**Background**

Landlords, schools and small builders buy a plain cold-water tap for wash basins in large numbers. They want a basin pillar tap: one inlet from below, a fixed spout, and a control on top that a single finger swings a quarter turn from shut to full flow. Fitters meet many basins, in ceramic and in thin steel, and often work alone in a cramped space.

**Goals**

- The quarter turn is held within 5 degrees. It takes no more than 15 N at the middle of the finger's grip, and the control stays where it is left.
- There is at least 15 mm of room between the finger grip and the spout.
- The stream is soft and does not splash, at 5 to 9 L/min from 3 bar.
- The tap lasts 200,000 openings without dripping.
- Parts that wear or scale up can be changed with common tools while the tap stays on the basin.
- The factory cost is no more than about €8.

**Constraints**

- Volume is 100,000 a year.
- The supply is a hose with a G1/2 nut and a flat washer.
- Basin holes are 25 to 35 mm across, in decks 1 to 15 mm thick. The tap should cover the hole wherever it sits in it.
- The middle of the outlet is 85 to 115 mm from the hole's axis. Nothing stands more than 95 mm above the deck, because of shelves.
- Mass is at most 480 g.
- Working pressure is 5 bar and static pressure 10 bar.
- The tap survives a shove of 6 N m against either end of the control's travel, and a 200 N downward load on the end of the spout.
- It lives in a wet room with soap and mild descaler, and must match bright plated fittings.
- The first market sets no limit on lead in contact with drinking water. Later markets will, and the main tooling must serve them too.

**Design reasoning**

**What the hand and the basin ask**

Three loads size the tap. A finger may shove the control to 6 N m against a stop. Someone may lean on the spout with 200 N, about 91 mm from the axis, which is 18 N m at the foot. The inlet side always sees the mains, up to 10 bar. The spout sees the full 10 bar only if its outlet is blocked while the valve is open.

**A quarter turn is too short for a lifting washer**

A screw-down rubber washer over an 11 mm seat must rise about 11/4 = 2.75 mm to open fully. On a 1.8 mm pitch, a quarter turn lifts it 0.45 mm. A rotating plug with O-rings does open in a quarter turn, but its rubber wipes across the ports 200,000 times.

Two lapped alumina discs open in 90 degrees with no rubber on the sliding faces. Lapping them is specialist work, so I buy a stock G1/2 cartridge with its own end stops and stem seals. Friction holds it where it is left, and the upright axis keeps the lever's weight from moving it.

The cartridge asks for a flat seat 21 mm under its flange. That depth squeezes its 3.5 mm seal by 0.5 mm, or 14%, so flange face and seat are cut in one holding. The O-ring under the flange has a 1.8 mm cord in a 1.45 mm gap, a 19% squeeze.

**An arched waterway in one casting**

The water leaves the cartridge sideways into a ring chamber, then climbs the spout. Zinc would be lighter and cheaper, but it is normally injected under pressure, which a sand core does not stand. A steel core cannot be drawn out of an arched passage, so a zinc body would need a separate tube or a sealed joint. Brass poured by gravity round a sand core gives pillar, spout and shank in one piece with no joint to leak.

I choose CC754S, a leaded brass that suits the price and the first market. The same die can take CC757S where lead is limited.

The die parts on the plane of symmetry. The spout's crowned top and rounded underside give it draft. Duct walls are about 2.7 mm. Polish and chrome give the finish.

Leaning on the spout bends it hardest about 52 mm from the axis, where it is 26 mm wide and, square to its slope, 13 mm high: 200 N × 39 mm over a section modulus of about 440 mm³ is 18 MPa. With the outlet blocked at 10 bar, the widest wall, treated as a flat plate, bears 1 × 25² / (2 × 2.7²) = 43 MPa. The brass yields at roughly 120 MPa.

To save brass, the shank's bore is 14.6 mm wide at the foot and 15.2 mm at the end, which leaves 1.7 mm of wall under the thread. If the 18.4 mm neck takes all 18 N m of the spout load, on a section modulus of about 364 mm³, it bears 18,000 / 364 = 49 MPa.

**One foot for many holes**

The G1/2 shank is 21 mm across and would wander in a 25 mm hole. A 24.5 mm spigot under the foot centres it better. The foot is about 37 mm wide. Pushed fully aside in a 30 mm hole, it still overlaps the edge by 18.4 − 15 − 2.75 = 0.65 mm.

To cover a 35 mm hole in the same way, the foot would have to be over 45 mm wide. That adds brass to a tap near its mass limit, so a plated ABS cover ring is packed with every tap, for holes above 30 mm. It is 54 mm wide and slips over the spigot. With its own EPDM seal, which grips a collar beneath, it is 4 mm thick.

A 1 mm EPDM washer, cut to the foot's outline, seals against splashes. Its 24.2 mm bore grips the spigot and keeps it in line. Below the deck sits a polypropylene backnut with a 27 mm hexagon for a spanner; a brass nut would add cost and mass. A cup in its flange takes the spigot when the deck is thin.

The shank is 40.5 mm long. Under a 15 mm deck, the washer at 0.85 mm and the nut at 13 mm leave 11.6 mm of shank for the hose.

**A blade that survives the stop**

The cartridge runs at about 0.5 N m, so 15 N needs an arm of at least 33 mm. I put the centre of a 24 mm pad 42.5 mm out, which gives 11.8 N. The pad stands over the spout when shut, so the lever's direction shows the state of the tap.

A 6 N m shove is 141 N at the pad. It bends the 3.6 mm blade hardest across a slanting line 14 mm long, 27 mm from the pad's centre: 141 × 27 / (14 × 3.6² / 6) = 126 MPa. Chromed ABS would break at that stress. Die-cast zinc yields near 200 MPa, which leaves a factor of about 1.6.

Zinc also lets a core form the splined socket without machining. The socket slips over the stem's 20 teeth with 0.07 mm of play on each flank as cast, to leave room for plating. An M5 screw clamps a web onto the stem's end, and that alone sets the height. The hub therefore runs 0.7 mm clear of the pillar.

**Hiding the screw and reaching it again**

A side screw would show and collect dirt. The screw goes in from above, under a chromed ABS cap with two hooks. A small notch at the back takes a screwdriver. With the cap and screw out, the lever lifts off and a 17 mm spanner reaches the cartridge.

**The outlet**

A stock M24 x 1 aerator softens the stream and limits it to a rated 8 L/min at 3 bar. A 22 mm spanner removes it for descaling. The nose leans 22 degrees, throwing the stream forward into the bowl. A flat shoulder 5.5 mm inside squeezes the aerator's washer from 1.8 to 1.5 mm. To keep the nose slim, only 1.4 mm of wall remains at the thread's run-out groove.

Upstream, the narrowest passage in the body is the 11 mm inlet. Its 95 mm² carries 8 L/min at 1.4 m/s.

**Making and assembling 100,000**

The body is turned at shank and outlet, and milled and tapped at the port. The lever is die-cast with a slide from each end of the hub. Cap, cover ring and nut are injection moulded, the nut round a plain pin and then tapped. The deck washer and the cover ring's seal are cut from strip with steel-rule dies. Cartridge, aerator and lever screw are bought.

The cartridge is screwed into the body first, to 20 N m, then the aerator. The lever slides onto the spline with the valve shut, the screw with its locking patch goes in, and the cap snaps over it. Deck washer, cover ring, its seal and the backnut go on last, for packing.

**Check against the brief**

- **Travel:** met in the model. The cartridge turns 90 degrees; spline play can make it about 92 at the lever. That leaves 3 of the 5 degrees allowed for the cartridge's own stops, to be agreed with its maker.
- **Finger force:** met when running, 11.8 N at 0.5 N m. Starting after a rest can take more; up to 0.63 N m stays within 15 N, and this has to be measured. Friction holds the lever.
- **Finger room:** met, about 19 mm between pad and spout.
- **Flow and stream:** to be tested; the aerator is rated at 8 L/min.
- **200,000 openings:** to be tested.
- **Servicing:** met for the aerator, with a 22 mm spanner. To be tested for the cartridge: two screwdrivers and a 17 mm spanner reach it, but its 20 N m is about four times what the foot's friction holds, and still twice with the backnut tightened by spanner, so the spout must be held firmly meanwhile.
- **Cost:** not costed; prices for the pieces and the assembly have to be added up before release. The stock cartridge and aerator, leaded brass, cast spline and plastic nut and cap serve it; the cover ring adds to it.
- **Supply and deck:** met, G1/2 and 1 to 15 mm; an 18 mm deck still leaves 8.6 mm of shank, and a 15 mm deck with the cover ring 7.6 mm. Whether a fitter alone can hold the spout and turn the spanner below is still to be tried.
- **Holes:** met, to 30 mm by the foot alone, there by only 0.65 mm, and above with the cover ring. Pushed aside in a 35 mm hole, the foot alone would uncover 4.4 mm. In a thin deck the 18.4 mm neck above the thread can stand 8.3 mm off centre, so the ring has to be wider than 2 × (17.5 + 8.3) = 51.6 mm. At 54 mm, and with 0.15 mm of play on the spigot, it still overlaps the edge by 27 − 25.8 − 0.15 = 1.05 mm. Whether it bears the spout load over the open side of the hole has to be tested.
- **Reach and height:** met, 99 mm and 82 mm, or 86 mm high on the cover ring.
- **Mass:** not shown. The estimate of 476 g is only 4 g under the limit, and cast walls can vary by more, so the tap is still to be weighed. If it is over, the body must lose brass. With a shank bore of only 12.5 to 14 mm the tap would weigh 481 g, and the cover ring and its seal add about 8 g. The wider bore takes out 13 g of brass: 481 + 8 − 13 = 476 g.
- **Pressure:** met by calculation at 10 bar, with 4.5 MPa in the shank and 43 MPa in a blocked spout.
- **Shove of 6 N m:** the blade holds by calculation; the shallow spline and the cartridge's stops are to be tested. The tap may turn in its hole first. Only friction holds it, estimated at 5 N m with a hand-tight nut and still to be tested. A key would not suit round holes. So the backnut has a hexagon, with which a spanner can clamp twice as hard as by hand, for an estimated 10 N m. More than 6 / 5 = 1.2 times the hand-tight clamp must remain as the polypropylene creeps, which has to be tested. Polypropylene can lose half its stress, which would leave only 5 N m, so this need stays open. If the clamp falls that far, the nut must be of a stiffer material or bear on a spring washer; neither is in the model yet.
- **Spout load:** the body holds, at 18 MPa in the spout and 49 MPa in the shank's neck, or 59 MPa there with the load at the very tip, 108 mm out, against a yield of 120 MPa; the nut's grip is to be tested.
- **Lead:** met for the first market, and the body's die serves later ones with the other alloy. Those also need a cartridge and an aerator in low-lead brass.
- **Wet room and finish:** to be tested.

Two more compromises remain open. The cartridge tightens at any angle and the spline has 18 degree steps, so the shut lever can stand up to 9 degrees off the spout. The cap comes off at an estimated 9 N, which eases servicing but also tampering. The buyer has to be asked about both: a finer spline would mend the first, and hooks that grip harder the second.

design.py (build123d, millimetres) builds the pieces and their assembly, and ends with product, the parts list, where each made piece names the folder of its shop programs. Its other words: bodies: what moves as one, the first standing still; joins: how the copies of a body hold; joints: a tree, each at 0 in the pose drawn; holds_by: the pair that keeps a setting, or hand, or load; stops: copies that meet at the end of a range; order: each copy with the way it comes from, and how far; show: about six seconds of the product at work; stands: false if it is held, hung or bolted down; mounted: what a wall, door or bench holds; yearly: how many are made in a year; spec: the ratings, loads, sizes and flows of such a product; tolerances: datums, sizes and fits that matter, by piece.

FILE: design.py
"""Quarter-turn basin pillar tap: cast brass body, zinc paddle lever, ceramic disc cartridge."""

from math import cos, hypot, radians, sin, tan

from build123d import *


# Standard threads
G_HALF, G_PITCH, G_MINOR, G_DRILL = 20.955, 1.814, 18.6, 19  # G1/2 to ISO 228: hose, backnut and cartridge
OUTLET, OUTLET_PITCH = 24, 1  # M24x1 for a standard male aerator

# Body, from the middle of its foot
# The arched waterway needs a sand core, round which the shop casts brass but not the lighter zinc
SHANK, SHANK_CHAMFER = 40.5, 1.2
SPIGOT_D, SPIGOT_H, SPIGOT_CHAMFER = 24.5, 3.5, 0.5  # keeps the foot over a basin hole of 25 to 30
RELIEF_D, RELIEF = 18.4, SPIGOT_H + 2  # thread relief
PILLAR_H = 29
PILLAR = [(20.8, -30), (19.3, -14), (18.4, 0), (17.8, 10.5), (16.3, 19), (13.7, PILLAR_H), (10.5, 38)]  # radius, height
SPOUT = [(-91, 12.6, 39, 53.4), (-78, 12.6, 37.2, 50), (-65, 12.7, 32.8, 45.5), (-52, 13.2, 26.2, 40.3),
         (-39, 14.1, 17.7, 34.8), (-26, 15.6, 6.7, 29.2), (-13, 17.5, -6.5, 23.5), (0, 19.2, -21, 17.8)]  # x, half width, underside, top
ROOF_AHEAD, ROOF_BEHIND = [(-117, 54.8), (-104, 55)], [(13, 12)]  # the top's line past both ends
SIDE_LEAN, CROWN_R, BELLY_R, CREASE_R = 5, 80, 40, 2.5
NOSE_BLEND, PILLAR_BLEND = 5, 6
MOUTH, MOUTH_R, NOSE_LEAN = (-95, 0, 39.3), 13.8, 22
NOSE_TAPER = 3.5  # leaves 1.4 of cast wall round the outlet's thread
NOSE = Location(MOUTH, (0, NOSE_LEAN, 0))
WALL, FLOOR, CHAMBER_H, CHAMBER_ROUND, POCKET_R, DUCT_ROUND = 2.7, 3, 17, 2.5, 10, 1.5  # cored waterway
BORE = [(7.6, -SHANK), (7.3, 0), (5.5, 2)]  # radius and height of the shank's bore, up to the inlet; wide, to save brass
INLET = 2 * BORE[-1][0]
FLANGE_SEAT_D, FLANGE_SINK, GLAND_D, GLAND_DEPTH, LEAD_IN, LEAD_ANGLE = 24.4, 2.5, 21.4, 2.6, 0.8, 30  # cartridge port
SHOULDER, SHOULDER_BORE, SHOULDER_WALL = 5.5, 16, 1.8  # the aerator washer's seat
RUNOUT_D, RUNOUT = 24.1, 1.5

# Cartridge: stock G1/2 quarter-turn headwork, its 20-tooth stem tapped M5, from the underside of its flange
# The stem's own O-rings, thrust washer and clip come inside it
FLANGE_D, FLANGE_T, HEX_AF, HEX_H, NECK_D, NECK_H = 24, 2.5, 17, 6, 12.4, 16.5
THREAD_DEPTH, SEAT_DEPTH, CAGE_D, CAGE_BORE, CEILING = 9, 21, 18.2, 15.8, -7
O_RING_BORE, O_RING_CORD, O_RING_GROOVE = 18.5, 1.8, 2.5
STEM_D, STEM_H, SPLINE_TEETH, SPLINE_LENGTH, SPLINE_DEPTH = 8, 30, 20, 11.5, 0.5
GROOVE_RISE, GROOVE_HALF = 0.7, 0.45  # the vee between two teeth
SEAL_T, SEAL_BORE, SEAL_SQUEEZE, WAY_OUT_W, WAY_OUT_H = 3.5, 10, 0.5, 10, 6
DISC_T, DISC_D, EAR_W, EAR_SPAN, PORT_RING, PRONG_RING = 2, 15.6, 2.5, 17, (2, 6), (4.5, 7)
LUG_H, STEM_TAP = 2.5, 9
STROKE, PORT_ANGLE, WING_ANGLE, LUG_ANGLE, PRONG_ANGLE = 90, 76, 100, 60, 40
FLANGE_Z = PILLAR_H - FLANGE_SINK
SEAT_Z = FLANGE_Z - SEAT_DEPTH
LAP_Z = SEAL_T - SEAL_SQUEEZE + DISC_T - SEAT_DEPTH  # where the discs slide on each other

# Lever, from the top of the pillar
HUB_GAP, HUB_H, HUB_FOOT_R, HUB_TOP_R, HUB_CHAMFER, HUB_SHOULDER = 0.7, 33.7, 15.5, 11.6, 2, 1.8
PAD_AT, PAD_R, PAD_RISE = (-42.5, 40.5), 12, 0.7
BLADE_EDGE, BLADE_BLEND = 0.8, 1
BLADE_T = 3.6  # bears 6 N m against the stop
BACK_R, BACK_ANGLE, THROAT_R, THROAT_ANGLE = 21, 23, 32, -92  # hollow arcs that leave the pad at these angles
SKIRT_R, SKIRT_TOP_R, SKIRT_TOP, DRAFT = 12.6, 10.8, 25.5, 1.5
SOCKET_TOP = STEM_H - FLANGE_SINK
# The socket slips over the stem's 20-tooth spline on 8; the web alone, screwed onto the stem's end, sets the height
SOCKET_DEPTH, SOCKET_BORE, SOCKET_ROOT, SOCKET_DRAFT, SOCKET_ENTRY = 10, 7.5, 8.2, 0.3, 0.9
SOCKET_PLAY = 0.07  # on each flank at the socket's floor, as cast; plating leaves 0.05
BOSS_R, WEB_T, SCREW_HOLE = 5.5, 1.5, 5.5
RECESS_R, RECESS_ENTRY, CATCH_Z, LEDGE_ANGLE, LEDGE_DRAFT, WINDOW_X, WINDOW_W = 8.4, 0.5, 22, 56, 1, 6.3, 7

# Cap, from its underside
CAP_R, CAP_T = 9.7, 1.6
HOOK_W, HOOK_T, BARB, BARB_H, BARB_SLOPE = 4.5, 1.1, 0.7, 2, 25  # the barbs still catch when both pieces are plated
TIP_W = 2  # the hooks narrow, to pass the hub's windows while they are bent
PRELOAD = 0.2  # the hooks stay bent so far, and their sloping backs pull the cap down
RIM_R, RIM_H, RIM_ANGLE, CAP_PLAY = 8.5, 2, 80, 0.1
NOTCH_X, NOTCH_W, NOTCH_H = 9, 3, 0.5  # at the back, for a small screwdriver

# Lever screw: ISO 7045 M5x8 with a dry locking patch on its thread
SCREW_D, SCREW_L, SCREW_HEAD_D, SCREW_HEAD_H = 5, 8, 9.5, 3.7

# Aerator: stock M24x1 unit of shell, insert and washer, from the mouth of the spout
SHELL_H, SHELL_EDGE, FLATS_AF, FLATS_H, FLATS_TURN = 10, 0.5, 22, 3.5, -22
SHELL_NECK, SHELL_CHAMFER, SHELL_RELIEF_D, SHELL_RELIEF, SHELL_LIP_D = 5, 0.4, 22.5, 1, 18.2
INSERT_D, INSERT_H, INSERT_TOP = 19.6, 13, 4
INSERT_RINGS, INSERT_CHANNEL, INSERT_SPOKES = (7.6, 5.2, 2.8), 1.8, 6  # its sieves and air slots are left out
WASHER_D, WASHER_BORE, WASHER_T, SHELL_PLAY = 21.6, 16.4, 1.8, 0.2

# Deck washer, from its underside, and backnut, from its top face
DECK_T = 1
DECK_BORE, DECK_SQUEEZE = 24.2, 0.15  # the bore grips the spigot, so the washer stays in line with the foot
# Cover ring for holes above 30; its seal, as thick as the deck washer, grips the collar beneath
COVER_D, COVER_BORE, COVER_T, COVER_EDGE = 54, 24.8, 3, 1
COLLAR_D, COLLAR_H, COVER_SEAL_D, COVER_SEAL_BORE = 29, 0.6, 53.4, 28.7
NUT_D, NUT_RIM_H, NUT_EDGE, NUT_H, NUT_AF = 41.5, 5, 1, 13, 27  # a spanner clamps harder than fingers
NUT_WALL, NUT_DRAFT, NUT_ROOT = 2.6, 1, 0.8
NUT_CUP_R, NUT_CUP_H = 12.7, 3.1  # takes the spigot under a thin deck

UP, DOWN = (Align.CENTER, Align.CENTER, Align.MIN), (Align.CENTER, Align.CENTER, Align.MAX)


def polar(r, angle, origin=(0, 0)):
    return origin[0] + r * cos(radians(angle)), origin[1] + r * sin(radians(angle))


def turned(*profile):
    """A solid of revolution about Z, from (radius, height) corners."""
    with BuildPart() as solid:
        with BuildSketch(Plane.XZ):
            Polygon(*profile, align=None)
        revolve(axis=Axis.Z)
    return solid.part


def sectors(inner, outer, angle, turn=0):
    """Two opposite sectors of a ring."""
    with BuildSketch() as pair:
        with PolarLocations(0, 2, start_angle=turn):
            Polygon((0, 0), polar(2 * outer, -angle / 2), polar(2 * outer, angle / 2), align=None)
        Circle(outer, mode=Mode.INTERSECT)
        Circle(inner, mode=Mode.SUBTRACT)
    return pair.sketch


def spout_section(x, half, low, high, corner):
    """Across the spout: a round belly, sides that lean in, and a crowned top."""
    narrow = half - (high - low) * tan(radians(SIDE_LEAN))
    belly, crown = low + half**2 / (2 * BELLY_R), high - narrow**2 / (2 * CROWN_R)
    with BuildSketch(Plane.YZ.offset(x)) as section:
        with BuildLine():
            ThreePointArc((-half, belly), (0, low), (half, belly))
            Line((half, belly), (narrow, crown))
            ThreePointArc((narrow, crown), (0, high), (-narrow, crown))
            Line((-narrow, crown), (-half, belly))
        make_face()
        fillet(section.vertices(), corner)
    return section.sketch


def roof(drop=0):
    """All that lies over the crowned top of spout and nose."""
    with BuildPart() as air:
        for x, z in ROOF_AHEAD + [(row[0], row[3]) for row in SPOUT] + ROOF_BEHIND:
            with BuildSketch(Plane.YZ.offset(x)):
                with BuildLine():
                    arc = CenterArc((0, z - drop - CROWN_R), CROWN_R, 74, 32)
                    Polyline(arc @ 1, arc @ 1 + (0, 35), arc @ 0 + (0, 35), arc @ 0)
                make_face()
        loft()
    return air.part


def pillar(wall=0):
    with BuildPart() as solid:
        with BuildSketch(Plane.XZ):
            with BuildLine():
                side = Spline([(r - wall, z) for r, z in PILLAR])
                Polyline(side @ 1, (0, PILLAR[-1][1]), (0, PILLAR[0][1]), side @ 0)
            make_face()
        revolve(axis=Axis.Z)
    return solid.part


def body_skin():
    """Spout, nose and pillar blended into one, running on past foot, top and mouth."""
    taper = tan(radians(NOSE_TAPER))
    with BuildPart() as skin:
        loft([spout_section(x, half, low, high + 7, CREASE_R) for x, half, low, high in SPOUT])
        with Locations(NOSE * Pos(0, 0, -5) * Rot(0, 0, 180)):
            Cone(MOUTH_R + 5 * taper, MOUTH_R - 30 * taper, 35, align=UP)
        fillet(skin.edges(Select.NEW), NOSE_BLEND)
        add(roof(), mode=Mode.SUBTRACT)
        fillet(skin.edges(Select.NEW).filter_by(lambda edge: edge.center().X < -1), CREASE_R)
        add(pillar())
        fillet(skin.edges(Select.NEW), PILLAR_BLEND)
    return skin.part


def chamber():
    """The ring chamber round the cartridge."""
    with BuildPart() as room:
        add(pillar(WALL))
        with Locations((0, 0, FLOOR)):
            Cylinder(30, CHAMBER_H - FLOOR, align=UP, mode=Mode.INTERSECT)
        fillet(room.faces().filter_by(Plane.XY).edges(), CHAMBER_ROUND)
    return room.part


def nose_pocket():
    """The room over the aerator."""
    with BuildPart() as room:
        with Locations(NOSE * Rot(0, 0, 180)):
            Cylinder(POCKET_R, 25, align=UP)
        add(roof(WALL + 0.4), mode=Mode.SUBTRACT)
        fillet(room.edges(Select.NEW), DUCT_ROUND)
    return room.part


def waterway(seat=SEAT_Z):
    """The cored room: a duct of even wall along the spout, from the chamber to the nose."""
    sections = []
    for k, (x, half, low, high) in enumerate(SPOUT):
        a, b = SPOUT[max(k - 1, 0)], SPOUT[min(k + 1, len(SPOUT) - 1)]
        under, over = (WALL * hypot(1, (b[i] - a[i]) / (b[0] - a[0])) for i in (2, 3))
        sections.append(spout_section(x, half - WALL - 0.3, low + under, high - over, DUCT_ROUND))
    ledge, hole = SHOULDER + SHOULDER_WALL, SHOULDER_BORE / 2
    with BuildPart() as room:
        loft(sections)
        add(nose_pocket())
        # Metal that stays: the outlet's boss, the port's boss, and the floor with the valve seat
        add(NOSE * turned((hole, -1), (OUTLET, -1), (OUTLET / 2 + 1, ledge), (hole, ledge)), mode=Mode.SUBTRACT)
        add(turned((0, CHAMBER_H - 0.5), (11, CHAMBER_H - 0.5), (21, FLANGE_Z), (0, FLANGE_Z)), mode=Mode.SUBTRACT)
        add(chamber())
        add(turned((0, -SHANK), (40, -SHANK), (40, FLOOR), (CAGE_D / 2 + 3, FLOOR), (CAGE_D / 2, seat), (0, seat)), mode=Mode.SUBTRACT)
    return room.part


def make_body():
    major, spigot, relief, lead = G_HALF / 2, SPIGOT_D / 2, RELIEF_D / 2, FLANGE_SINK + LEAD_IN
    with BuildPart() as body:
        add(body_skin())
        split(bisect_by=Plane.XY)
        with Locations((0, 0, PILLAR_H)):
            Cylinder(18, 12, align=UP, mode=Mode.SUBTRACT)
        with Locations(NOSE):
            Cylinder(MOUTH_R + 2, 8, align=DOWN, mode=Mode.SUBTRACT)
        # Centring spigot and G1/2 shank, with a flat end for the hose's washer
        add(turned((0, 0), (spigot, 0), (spigot, SPIGOT_CHAMFER - SPIGOT_H), (spigot - SPIGOT_CHAMFER, -SPIGOT_H),
                   (relief, -SPIGOT_H), (relief, -RELIEF), (major, -RELIEF - major + relief),
                   (major, SHANK_CHAMFER - SHANK), (major - SHANK_CHAMFER, -SHANK), (0, -SHANK)))
        add(waterway(), mode=Mode.SUBTRACT)
        add(turned((0, -SHANK), *BORE, (INLET / 2, SEAT_Z), (0, SEAT_Z)), mode=Mode.SUBTRACT)
        # Port for the G1/2 cartridge: flange seat, O-ring gland with its lead-in, and thread
        with Locations((0, 0, PILLAR_H)):
            for d, depth in ((FLANGE_SEAT_D, FLANGE_SINK), (GLAND_D, FLANGE_SINK + GLAND_DEPTH), (G_HALF, PILLAR_H - CHAMBER_H + 1)):
                Cylinder(d / 2, depth, align=DOWN, mode=Mode.SUBTRACT)
            Cone(GLAND_D / 2, GLAND_D / 2 + lead * tan(radians(LEAD_ANGLE)), lead, align=DOWN, mode=Mode.SUBTRACT)
        # M24x1 outlet with its run-out groove
        with Locations(NOSE):
            Cylinder(OUTLET / 2, SHOULDER, align=UP, mode=Mode.SUBTRACT)
        with Locations(NOSE * Pos(0, 0, SHOULDER)):
            Cylinder(RUNOUT_D / 2, RUNOUT, align=DOWN, mode=Mode.SUBTRACT)
    return body.part


def spline(tips=STEM_D, play=0):
    """Section of the 20-tooth spline, with play square to each flank."""
    root = STEM_D / 2 - SPLINE_DEPTH + play * hypot(GROOVE_RISE, GROOVE_HALF) / GROOVE_HALF
    with BuildSketch() as section:
        Circle(tips / 2)
        with PolarLocations(root, SPLINE_TEETH):
            Polygon((0, 0), (GROOVE_RISE, -GROOVE_HALF), (GROOVE_RISE, GROOVE_HALF), align=None, mode=Mode.SUBTRACT)
    return section.sketch


def lever_skin():
    """Hub, blade and domed pad, solid."""
    back, throat = polar(PAD_R + BACK_R, BACK_ANGLE, PAD_AT), polar(PAD_R + THROAT_R, THROAT_ANGLE, PAD_AT)
    dome = PAD_R - BLADE_EDGE - 0.2
    with BuildPart() as skin:
        with BuildSketch(Plane.XZ):
            with BuildLine():
                over, under = polar(PAD_R, BACK_ANGLE, PAD_AT), polar(PAD_R, THROAT_ANGLE, PAD_AT)
                ThreePointArc(over, polar(PAD_R, 180, PAD_AT), under)
                low = RadiusArc(under, polar(THROAT_R, 12, throat), THROAT_R)
                high = RadiusArc(polar(BACK_R, -85, back), over, BACK_R)
                Polyline(low @ 1, (0, (low @ 1).Y), (0, (high @ 0).Y), high @ 0)
            make_face()
        extrude(amount=BLADE_T / 2, both=True)
        fillet(skin.edges().filter_by(GeomType.CIRCLE), BLADE_EDGE)
        with BuildSketch(Plane.XZ) as hub:
            Polygon((0, HUB_GAP), (HUB_FOOT_R, HUB_GAP), (HUB_TOP_R, HUB_H), (0, HUB_H), align=None)
            fillet(hub.vertices().group_by(Axis.Y)[-1].sort_by(Axis.X)[-1], HUB_SHOULDER)
            chamfer(hub.vertices().sort_by(Axis.X)[-1], HUB_CHAMFER)
        revolve(axis=Axis.Z)
        fillet(skin.edges(Select.NEW), BLADE_BLEND)
        with BuildSketch(Plane.XY.offset(PAD_AT[1])):
            with BuildLine():
                face = TangentArc((PAD_AT[0], BLADE_T / 2 + PAD_RISE), (PAD_AT[0] + dome, BLADE_T / 2), tangent=(1, 0))
                Polyline(face @ 1, (PAD_AT[0] + dome, 0), (PAD_AT[0], 0), face @ 0)
            make_face()
            mirror(about=Plane.XZ)
        revolve(axis=Axis((PAD_AT[0], 0, PAD_AT[1]), (0, 1, 0)))
    return skin.part


def lever_hollow():
    """The skirt's room and the splined socket, open downward."""
    mouth, lean = SOCKET_TOP - SOCKET_DEPTH, tan(radians(DRAFT))
    with BuildPart() as room:
        with BuildSketch(Plane.XZ) as half:
            Polygon((0, HUB_GAP), (SKIRT_R, HUB_GAP), (SKIRT_TOP_R, SKIRT_TOP),
                    (BOSS_R + SOCKET_DEPTH * lean, SKIRT_TOP), (BOSS_R, mouth), (0, mouth), align=None)
            fillet(half.vertices().group_by(Axis.Y)[-1], 0.5)
        revolve(axis=Axis.Z)
        with BuildSketch(Plane.XY.offset(SOCKET_TOP)):
            add(spline(tips=SOCKET_ROOT, play=SOCKET_PLAY))
            Circle(SOCKET_BORE / 2)
        extrude(amount=-SOCKET_DEPTH, taper=-SOCKET_DRAFT)
        with Locations((0, 0, mouth)):  # leads the stem in
            Cone(SOCKET_BORE / 2 + SOCKET_ENTRY, SOCKET_BORE / 2, SOCKET_ENTRY, align=UP)
        with BuildSketch(Plane.XY.offset(SKIRT_TOP)):  # two ledges for the cap's hooks
            add(sectors(RECESS_R, SKIRT_R, LEDGE_ANGLE))
        extrude(amount=CATCH_Z - SKIRT_TOP, taper=LEDGE_DRAFT, mode=Mode.SUBTRACT)
    return room.part


def lever_recess():
    """The recess for screw and cap, with two windows for the cap's hooks, open upward."""
    floor = SOCKET_TOP + WEB_T
    with BuildPart() as room:
        with BuildSketch(Plane.XY.offset(SKIRT_TOP)):
            Circle(RECESS_R)
        extrude(amount=HUB_H - SKIRT_TOP, taper=-DRAFT)
        with Locations((0, 0, HUB_H)):  # leads the hooks in
            Cone(RECESS_R, RECESS_R + RECESS_ENTRY, RECESS_ENTRY, align=DOWN)
        with BuildSketch(Plane.XY.offset(SKIRT_TOP)):
            Rectangle(3 * RECESS_R, 3 * RECESS_R)
            with PolarLocations(WINDOW_X, 2):
                Rectangle(RECESS_R, WINDOW_W, align=(Align.MIN, Align.CENTER), mode=Mode.SUBTRACT)
        extrude(amount=floor - SKIRT_TOP, taper=2 * DRAFT, mode=Mode.SUBTRACT)
        with Locations((0, 0, SOCKET_TOP)):
            Cylinder(SCREW_HOLE / 2, WEB_T, align=UP)
    return room.part


def make_lever():
    with BuildPart() as lever:
        add(lever_skin())
        add([lever_hollow(), lever_recess()], mode=Mode.SUBTRACT)
    return lever.part


def make_cap():
    r, crest, catch = RECESS_R - CAP_PLAY, RECESS_R + BARB, CATCH_Z - HUB_H
    ledge, slope = RECESS_R + (SKIRT_TOP - CATCH_Z) * tan(radians(LEDGE_DRAFT)), tan(radians(BARB_SLOPE))
    root, tip = catch + (ledge + PRELOAD - r) * slope, catch - BARB_H
    with BuildPart() as cap:
        # Two hooks, whose sloping backs bear on the hub's ledge and let go when the cap is prised
        add(turned((r, 0), (r, root), (crest, root - (crest - r) * slope), (crest, catch - 0.5), (r, tip), (r - HOOK_T + 0.15, tip), (r - HOOK_T, 0)))
        with BuildSketch(Plane.YZ):
            Polygon((-HOOK_W / 2, 0), (-TIP_W / 2, tip), (TIP_W / 2, tip), (HOOK_W / 2, 0), align=None)
        extrude(amount=CAP_R, both=True, mode=Mode.INTERSECT)
        # Two rims that centre it
        with BuildSketch():
            add(sectors(RIM_R - HOOK_T, RIM_R, RIM_ANGLE, 90))
        extrude(amount=-RIM_H)
        with BuildSketch(Plane.XZ) as top:
            Rectangle(CAP_R, CAP_T, align=Align.MIN)
            fillet(top.vertices().group_by(Axis.Y)[-1].sort_by(Axis.X)[-1], CAP_T - 0.4)
        revolve(axis=Axis.Z)
        fillet(cap.faces().filter_by(Plane.XY).sort_by(SortBy.AREA)[-1].inner_wires().edges(), 0.3)
        with Locations((NOTCH_X, 0, 0)):
            Box(CAP_R, NOTCH_W, NOTCH_H, align=(Align.MIN, Align.CENTER, Align.MIN), mode=Mode.SUBTRACT)
    return cap.part


def make_lever_screw():
    with BuildPart() as screw:
        Cylinder(SCREW_HEAD_D / 2, SCREW_HEAD_H, align=UP)
        fillet(screw.edges().sort_by(Axis.Z)[-1], 2)
        Cylinder(SCREW_D / 2, SCREW_L, align=DOWN)
        with BuildSketch(Plane.XY.offset(SCREW_HEAD_H)):
            Rectangle(4.8, 1)
            Rectangle(1, 4.8)
        extrude(amount=-2.4, mode=Mode.SUBTRACT)
    return screw.part

def make_cartridge_housing():
    with BuildPart() as housing:
        add(turned((0, 1 - SEAT_DEPTH), (CAGE_D / 2, 1 - SEAT_DEPTH), (CAGE_D / 2, -THREAD_DEPTH), (G_HALF / 2, -THREAD_DEPTH),
                   (G_HALF / 2, -O_RING_GROOVE), (O_RING_BORE / 2, -O_RING_GROOVE), (O_RING_BORE / 2, 0), (FLANGE_D / 2, 0),
                   (FLANGE_D / 2, FLANGE_T), (NECK_D / 2, FLANGE_T), (NECK_D / 2, NECK_H), (0, NECK_H)))
        with BuildSketch(Plane.XY.offset(FLANGE_T)):
            RegularPolygon(HEX_AF / 2, 6, major_radius=False)
        extrude(amount=HEX_H)
        with Locations((0, 0, CEILING)):
            Cylinder(CAGE_BORE / 2, SEAT_DEPTH, align=DOWN, mode=Mode.SUBTRACT)
            Cylinder(STEM_D / 2 + 0.05, STEM_H, align=UP, mode=Mode.SUBTRACT)
        with Locations((0, 0, LAP_Z)):  # grooves for the fixed disc's ears
            Box(EAR_W, EAR_SPAN, SEAT_DEPTH, align=DOWN, mode=Mode.SUBTRACT)
        with Locations((0, 0, LAP_Z + 0.5)):  # windows where the water leaves
            Box(2 * CAGE_D, WAY_OUT_W, WAY_OUT_H, align=UP, mode=Mode.SUBTRACT)
        with BuildSketch(Plane.XY.offset(CEILING)):  # shoulders that end the stroke
            add(sectors(STEM_D / 2 + 1, CAGE_D / 2 - 0.5, 180 - STROKE - LUG_ANGLE, STROKE / 2 + 90))
        extrude(amount=-LUG_H)
    return housing.part

def make_cartridge_stem():
    with BuildPart() as stem:
        with Locations((0, 0, CEILING)):
            Cylinder(STEM_D / 2, STEM_H - SPLINE_LENGTH - CEILING, align=UP)
            Cylinder(STEM_D / 2 + 0.8, LUG_H, align=DOWN)
        with BuildSketch(Plane.XY.offset(CEILING)):  # stop lugs
            add(sectors(1, DISC_D / 2 - 0.3, LUG_ANGLE))
        extrude(amount=-LUG_H)
        with BuildSketch(Plane.XY.offset(LAP_Z + DISC_T / 2)):  # prongs that turn the disc
            add(sectors(*PRONG_RING, PRONG_ANGLE))
        extrude(amount=CEILING - LAP_Z - DISC_T)
        with BuildSketch(Plane.XY.offset(STEM_H)):
            add(spline())
        extrude(amount=-SPLINE_LENGTH)
        with Locations((0, 0, STEM_H)):
            Cylinder(SCREW_D / 2, STEM_TAP, align=DOWN, mode=Mode.SUBTRACT)
    return stem.part


def make_moving_disc():
    with BuildPart() as disc:
        with BuildSketch():
            add(sectors(1, DISC_D / 2, WING_ANGLE))
            Circle(PORT_RING[0])
        extrude(amount=DISC_T)
        with BuildSketch(Plane.XY.offset(DISC_T)):
            add(sectors(*PRONG_RING, PRONG_ANGLE))
        extrude(amount=-DISC_T / 2, mode=Mode.SUBTRACT)
    return disc.part


def make_fixed_disc():
    with BuildPart() as disc:
        with BuildSketch():
            Circle(CAGE_BORE / 2)
            Rectangle(EAR_W, EAR_SPAN)
            add(sectors(*PORT_RING, PORT_ANGLE), mode=Mode.SUBTRACT)
        extrude(amount=-DISC_T)
    return disc.part


def ring(outer, bore, thickness):
    with BuildPart() as flat:
        with BuildSketch():
            Circle(outer / 2)
            Circle(bore / 2, mode=Mode.SUBTRACT)
        extrude(amount=thickness)
    return flat.part


def make_seat_seal():
    return ring(CAGE_BORE, SEAL_BORE, SEAL_T)


def make_o_ring():
    with BuildPart() as o_ring:
        Torus((O_RING_BORE + O_RING_CORD) / 2, O_RING_CORD / 2)
    return o_ring.part


def make_aerator_shell():
    r, relief, lip = OUTLET / 2, SHELL_RELIEF_D / 2, SHELL_LIP_D / 2
    bore, recess = (INSERT_D + SHELL_PLAY) / 2, (WASHER_D + SHELL_PLAY) / 2
    ledge = INSERT_TOP - INSERT_H
    with BuildPart() as shell:
        with BuildSketch(Plane.XZ) as half:
            Polygon((lip, -SHELL_H), (r, -SHELL_H), (r, 0), (relief, 0), (relief, SHELL_RELIEF), (r, SHELL_RELIEF),
                    (r, SHELL_NECK - SHELL_CHAMFER), (r - SHELL_CHAMFER, SHELL_NECK), (recess, SHELL_NECK), (recess, INSERT_TOP), (bore, INSERT_TOP),
                    (bore, ledge), (lip, ledge), align=None)
            fillet(half.vertices().group_by(Axis.Y)[0].sort_by(Axis.X)[-1], SHELL_EDGE)
        revolve(axis=Axis.Z)
        with Locations((0, FLATS_AF / 2 + 2, -SHELL_H), (0, -FLATS_AF / 2 - 2, -SHELL_H)):  # flats for a 22 spanner
            Box(OUTLET, 4, FLATS_H, align=UP, mode=Mode.SUBTRACT)
    return shell.part


def make_aerator_insert():
    with BuildPart() as insert:
        Cylinder(INSERT_D / 2, INSERT_H, align=DOWN)
        with BuildSketch():  # ring channels that straighten the stream
            for r in INSERT_RINGS:
                Circle(r)
                Circle(r - INSERT_CHANNEL, mode=Mode.SUBTRACT)
        extrude(amount=-INSERT_H, mode=Mode.SUBTRACT)
        with BuildSketch(Plane.XY.offset(-INSERT_H)):
            with PolarLocations(INSERT_D / 4, INSERT_SPOKES, start_angle=15):
                Rectangle(INSERT_D / 2 - 1, 0.4)
        extrude(amount=1)
    return insert.part


def make_aerator_washer():
    return ring(WASHER_D, WASHER_BORE, WASHER_T)


def make_deck_washer():
    with BuildPart() as washer:
        with BuildSketch():  # the outline of the foot, round its spigot
            add(body_skin().intersect(Plane.XY))
            Circle(DECK_BORE / 2, mode=Mode.SUBTRACT)
        extrude(amount=DECK_T)
    return washer.part


def make_cover_ring():
    r, bore, collar, foot = COVER_D / 2, COVER_BORE / 2, COLLAR_D / 2, -COVER_T - COLLAR_H
    return turned((bore, 0), (r - COVER_EDGE, 0), (r - 0.1, 0.1 - COVER_EDGE), (r, -COVER_T),
                  (collar, -COVER_T), (collar, foot), (bore + 0.1, foot))


def make_cover_seal():
    return ring(COVER_SEAL_D, COVER_SEAL_BORE, DECK_T)


def make_backnut(bore=G_HALF):
    r, under_cup, lean = NUT_D / 2, NUT_CUP_H + 2 * NUT_WALL, tan(radians(NUT_DRAFT))
    with BuildPart() as nut:
        with BuildSketch(Plane.XZ) as half:  # flange with a rim
            Polygon((0, 0), (r, 0), (r - NUT_RIM_H * lean, -NUT_RIM_H), (r - NUT_WALL + 0.2, -NUT_RIM_H), (r - NUT_WALL, -NUT_WALL),
                    (NUT_CUP_R + NUT_WALL, -NUT_WALL), (NUT_AF / 2 - 1, -under_cup), (0, -under_cup), align=None)
            fillet(half.vertices().filter_by(lambda v: v.X > r - 1), NUT_EDGE)
        revolve(axis=Axis.Z)
        fillet(nut.faces().filter_by(Plane.XY).group_by(Axis.Z)[-2].edges(), NUT_ROOT)
        with BuildSketch(Plane.XY.offset(-NUT_WALL / 2)):  # hexagon for a spanner
            RegularPolygon(NUT_AF / 2, 6, major_radius=False)
        extrude(amount=NUT_WALL / 2 - NUT_H, taper=NUT_DRAFT)
        with BuildSketch(Plane.XZ) as cup:  # the spigot's cup, and the thread's lead-in
            Polygon((0, 0), (NUT_CUP_R + NUT_CUP_H * lean, 0), (NUT_CUP_R, -NUT_CUP_H), (G_HALF / 2 + 0.3, -NUT_CUP_H),
                    (G_MINOR / 2, -NUT_CUP_H - 1), (0, -NUT_CUP_H - 1), align=None)
            fillet(cup.vertices().sort_by(Axis.X)[-2], NUT_ROOT)
        revolve(axis=Axis.Z, mode=Mode.SUBTRACT)
        Cylinder(bore / 2, NUT_H, align=DOWN, mode=Mode.SUBTRACT)  # G1/2
    return nut.part


FOOT = Pos(0, 0, SHANK)
COVER = FOOT * Pos(0, 0, DECK_SQUEEZE - DECK_T)
PORT, TOP, SPOUT_END = FOOT * Pos(0, 0, FLANGE_Z), FOOT * Pos(0, 0, PILLAR_H), FOOT * NOSE

if __name__ == "__main__":
    assembly = Compound(children=[
        FOOT * make_body(),  # Body-1
        PORT * make_cartridge_housing(),  # Cartridge housing-1
        PORT * make_cartridge_stem(),  # Cartridge stem-1
        PORT * Pos(0, 0, LAP_Z) * make_moving_disc(),  # Moving disc-1
        PORT * Pos(0, 0, LAP_Z) * make_fixed_disc(),  # Fixed disc-1
        PORT * Pos(0, 0, -SEAT_DEPTH - SEAL_SQUEEZE) * make_seat_seal(),  # Seat seal-1
        PORT * Pos(0, 0, -O_RING_GROOVE / 2) * make_o_ring(),  # Cartridge O-ring-1
        TOP * make_lever(),  # Lever-1
        TOP * Pos(0, 0, SOCKET_TOP + WEB_T) * make_lever_screw(),  # Lever screw, thread lock-1
        TOP * Pos(0, 0, HUB_H) * make_cap(),  # Cap-1
        SPOUT_END * Rot(0, 0, FLATS_TURN) * make_aerator_shell(),  # Aerator shell-1
        SPOUT_END * Pos(0, 0, INSERT_TOP) * make_aerator_insert(),  # Aerator insert-1
        SPOUT_END * Pos(0, 0, (INSERT_TOP + SHOULDER - WASHER_T) / 2) * make_aerator_washer(),  # Aerator washer-1
        FOOT * Pos(0, 0, -DECK_T) * make_deck_washer(),  # Deck washer-1
        COVER * make_cover_ring(),  # Cover ring-1
        COVER * Pos(0, 0, -COVER_T - DECK_T) * make_cover_seal(),  # Cover seal-1
        COVER * Pos(0, 0, DECK_SQUEEZE - COVER_T - DECK_T) * make_backnut(),  # Backnut-1
    ])


def thread(male, d, pitch, start, end, place=Location()):
    return {"male": male, "d": d, "pitch": pitch, "from": (place * Pos(0, 0, start)).position, "to": (place * Pos(0, 0, end)).position}


CARTRIDGE = "quarter-turn ceramic disc tap cartridge G1/2, shuts clockwise, 10 bar, stem 30 high with 20 teeth on 8, tapped M5"
AERATOR = "tap aerator M24x1 male, 10 high, 8 L/min at 3 bar, chrome"
AERATOR_PARTS = ["Aerator shell-1", "Aerator insert-1", "Aerator washer-1"]
CARTRIDGE_PARTS = ["Cartridge housing-1", "Cartridge stem-1", "Moving disc-1", "Fixed disc-1", "Seat seal-1", "Cartridge O-ring-1"]
OUT = [-sin(radians(NOSE_LEAN)), 0, -cos(radians(NOSE_LEAN))]

product = {
    "name": "Basin pillar tap",
    "yearly": 100000,
    "pieces": {
        # Ordinary tap brass, with lead: where drinking water rules limit that, the same die takes CC757S
        "Body": {"folder": "body", "material": "brass CC754S", "finish": "chrome", "threads": [
            thread(True, G_HALF, G_PITCH, -SHANK, -RELIEF),
            thread(False, G_HALF, G_PITCH, FLANGE_Z - GLAND_DEPTH, CHAMBER_H),
            thread(False, OUTLET, OUTLET_PITCH, 0, SHOULDER - RUNOUT, NOSE)]},
        "Lever": {"folder": "lever", "material": "zinc", "finish": "chrome"},
        "Cap": {"folder": "cap", "material": "ABS", "finish": "chrome"},
        "Deck washer": {"folder": "deck_washer", "material": "rubber EPDM", "finish": "grey rubber"},
        "Cover ring": {"folder": "cover_ring", "material": "ABS", "finish": "chrome"},
        "Cover seal": {"folder": "cover_seal", "material": "rubber EPDM", "finish": "grey rubber"},
        "Backnut": {"folder": "backnut", "material": "PP", "finish": "#a09d9f plastic", "threads": [thread(False, G_HALF, G_PITCH, -NUT_CUP_H, -NUT_H)]},
        "Cartridge housing": {"bought": CARTRIDGE, "material": "brass", "finish": "brass", "threads": [thread(True, G_HALF, G_PITCH, -THREAD_DEPTH, -O_RING_GROOVE)]},
        "Cartridge stem": {"bought": CARTRIDGE, "material": "brass", "finish": "brass", "threads": [thread(False, SCREW_D, 0.8, STEM_H, STEM_H - STEM_TAP)]},
        "Moving disc": {"bought": CARTRIDGE, "material": "alumina ceramic", "finish": "white ceramic", "grams": 0.8},
        "Fixed disc": {"bought": CARTRIDGE, "material": "alumina ceramic", "finish": "white ceramic", "grams": 1.2},
        "Seat seal": {"bought": CARTRIDGE, "material": "silicone", "finish": "blue rubber"},
        "Cartridge O-ring": {"bought": CARTRIDGE, "material": "rubber EPDM", "finish": "black rubber"},
        "Aerator shell": {"bought": AERATOR, "material": "brass", "finish": "chrome", "threads": [thread(True, OUTLET, OUTLET_PITCH, SHELL_RELIEF, SHELL_NECK)]},
        "Aerator insert": {"bought": AERATOR, "material": "acetal (POM)", "finish": "white plastic", "grams": 2},
        "Aerator washer": {"bought": AERATOR, "material": "rubber EPDM", "finish": "black rubber"},
        "Lever screw, thread lock": {"bought": "ISO7045 M5x8, locking patch to DIN 267-28", "material": "stainless steel 304", "finish": "stainless steel"},
    },
    "bodies": {"body": ["Body-1"], "lever": ["Lever-1", "Cap-1", "Lever screw, thread lock-1", "Cartridge stem-1", "Moving disc-1"]},
    "joins": [["Cap-1", "Lever-1", "snap"]],
    # The stem's O-rings add to the friction of the discs
    "joints": [{"name": "valve", "type": "hinge", "on": "body", "moves": "lever", "at": PORT.position, "axis": [0, 0, 1], "range": [0, STROKE],
                "holds_by": ["Moving disc-1", "Fixed disc-1"]}],
    "stops": [{"joint": "valve", "at": at, "between": ["Cartridge stem-1", "Cartridge housing-1"]} for at in (0, STROKE)],
    # Threaded pieces are screwed along these moves, the cartridge to 20 N m by its hexagon
    # The cartridge tightens at any angle, so the spline sets the shut lever only within 9 degrees of the spout
    "order": [
        {"put": ["Body-1"]},
        {"put": CARTRIDGE_PARTS, "from": [0, 0, 1], "travel": 40},
        {"put": AERATOR_PARTS, "from": OUT, "travel": 20},
        {"put": ["Lever-1"], "from": [0, 0, 1], "travel": 40},
        {"put": ["Lever screw, thread lock-1"], "from": [0, 0, 1], "travel": 25},
        {"put": ["Cap-1"], "from": [0, 0, 1], "travel": 20},
        {"put": ["Deck washer-1"], "from": [0, 0, -1], "travel": 50},
        {"put": ["Cover ring-1"], "from": [0, 0, -1], "travel": 50},
        {"put": ["Cover seal-1"], "from": [0, 0, -1], "travel": 50},
        {"put": ["Backnut-1"], "from": [0, 0, -1], "travel": 50},
    ],
    "show": [{"move": {"valve": STROKE / 2}, "seconds": 1.5}, {"move": {"valve": STROKE}, "seconds": 1.5},
             {"move": {"valve": STROKE}, "seconds": 1}, {"move": {"valve": 0}, "seconds": 2}],
    "stands": False,
    # Drawn as packed; in use a deck 1 to 18 thick is clamped between washer and backnut
    # Over a hole above 30 the cover ring and its seal stay between washer and deck, which is then up to 15 thick
    "mounted": ["Body-1"],
    "tolerances": {"Body": {"general": "ISO 2768-mK", "datums": [[FLANGE_D / 2 - 0.4, 0, FLANGE_Z], [GLAND_D / 2, 0, FLANGE_Z - GLAND_DEPTH / 2]],
                            "features": [{"at": [INLET / 2 + 1.5, 0, SEAT_Z], "place": 0.05},
                                         {"at": [GLAND_D / 2, 0, FLANGE_Z - GLAND_DEPTH / 2], "size": "H9", "ra": 1.6},
                                         {"at": [SPIGOT_D / 2, 0, -SPIGOT_H / 2], "size": "h11"}]}},
    "spec": {
        "size": [137, COVER_D, 122],
        "work": [{"drive": "valve", "by": "finger", "out": "valve", "travel": STROKE, "newtons": 500}],  # 0.5 N m running
        "mates": [["Body-1", "G1/2"]],
        "loads": [{"in": "Body-1", "bar": 10}, {"joint": "valve", "newtons": 140},  # 6 N m against the stops
                  {"on": "Body-1", "newtons": 200, "way": [0, 0, -1], "at": [SPOUT[0][0], 0, SHANK + SPOUT[0][3]]}],
        "flows": [{"of": "water", "bar": 5, "open": {"valve": STROKE}, "shut": {"valve": 0},
                   "in": [0, 0, 6], "out": (SPOUT_END * Pos(INSERT_RINGS[0] - INSERT_CHANNEL / 2, 0, 3 - SHELL_H)).position}],
    },
}
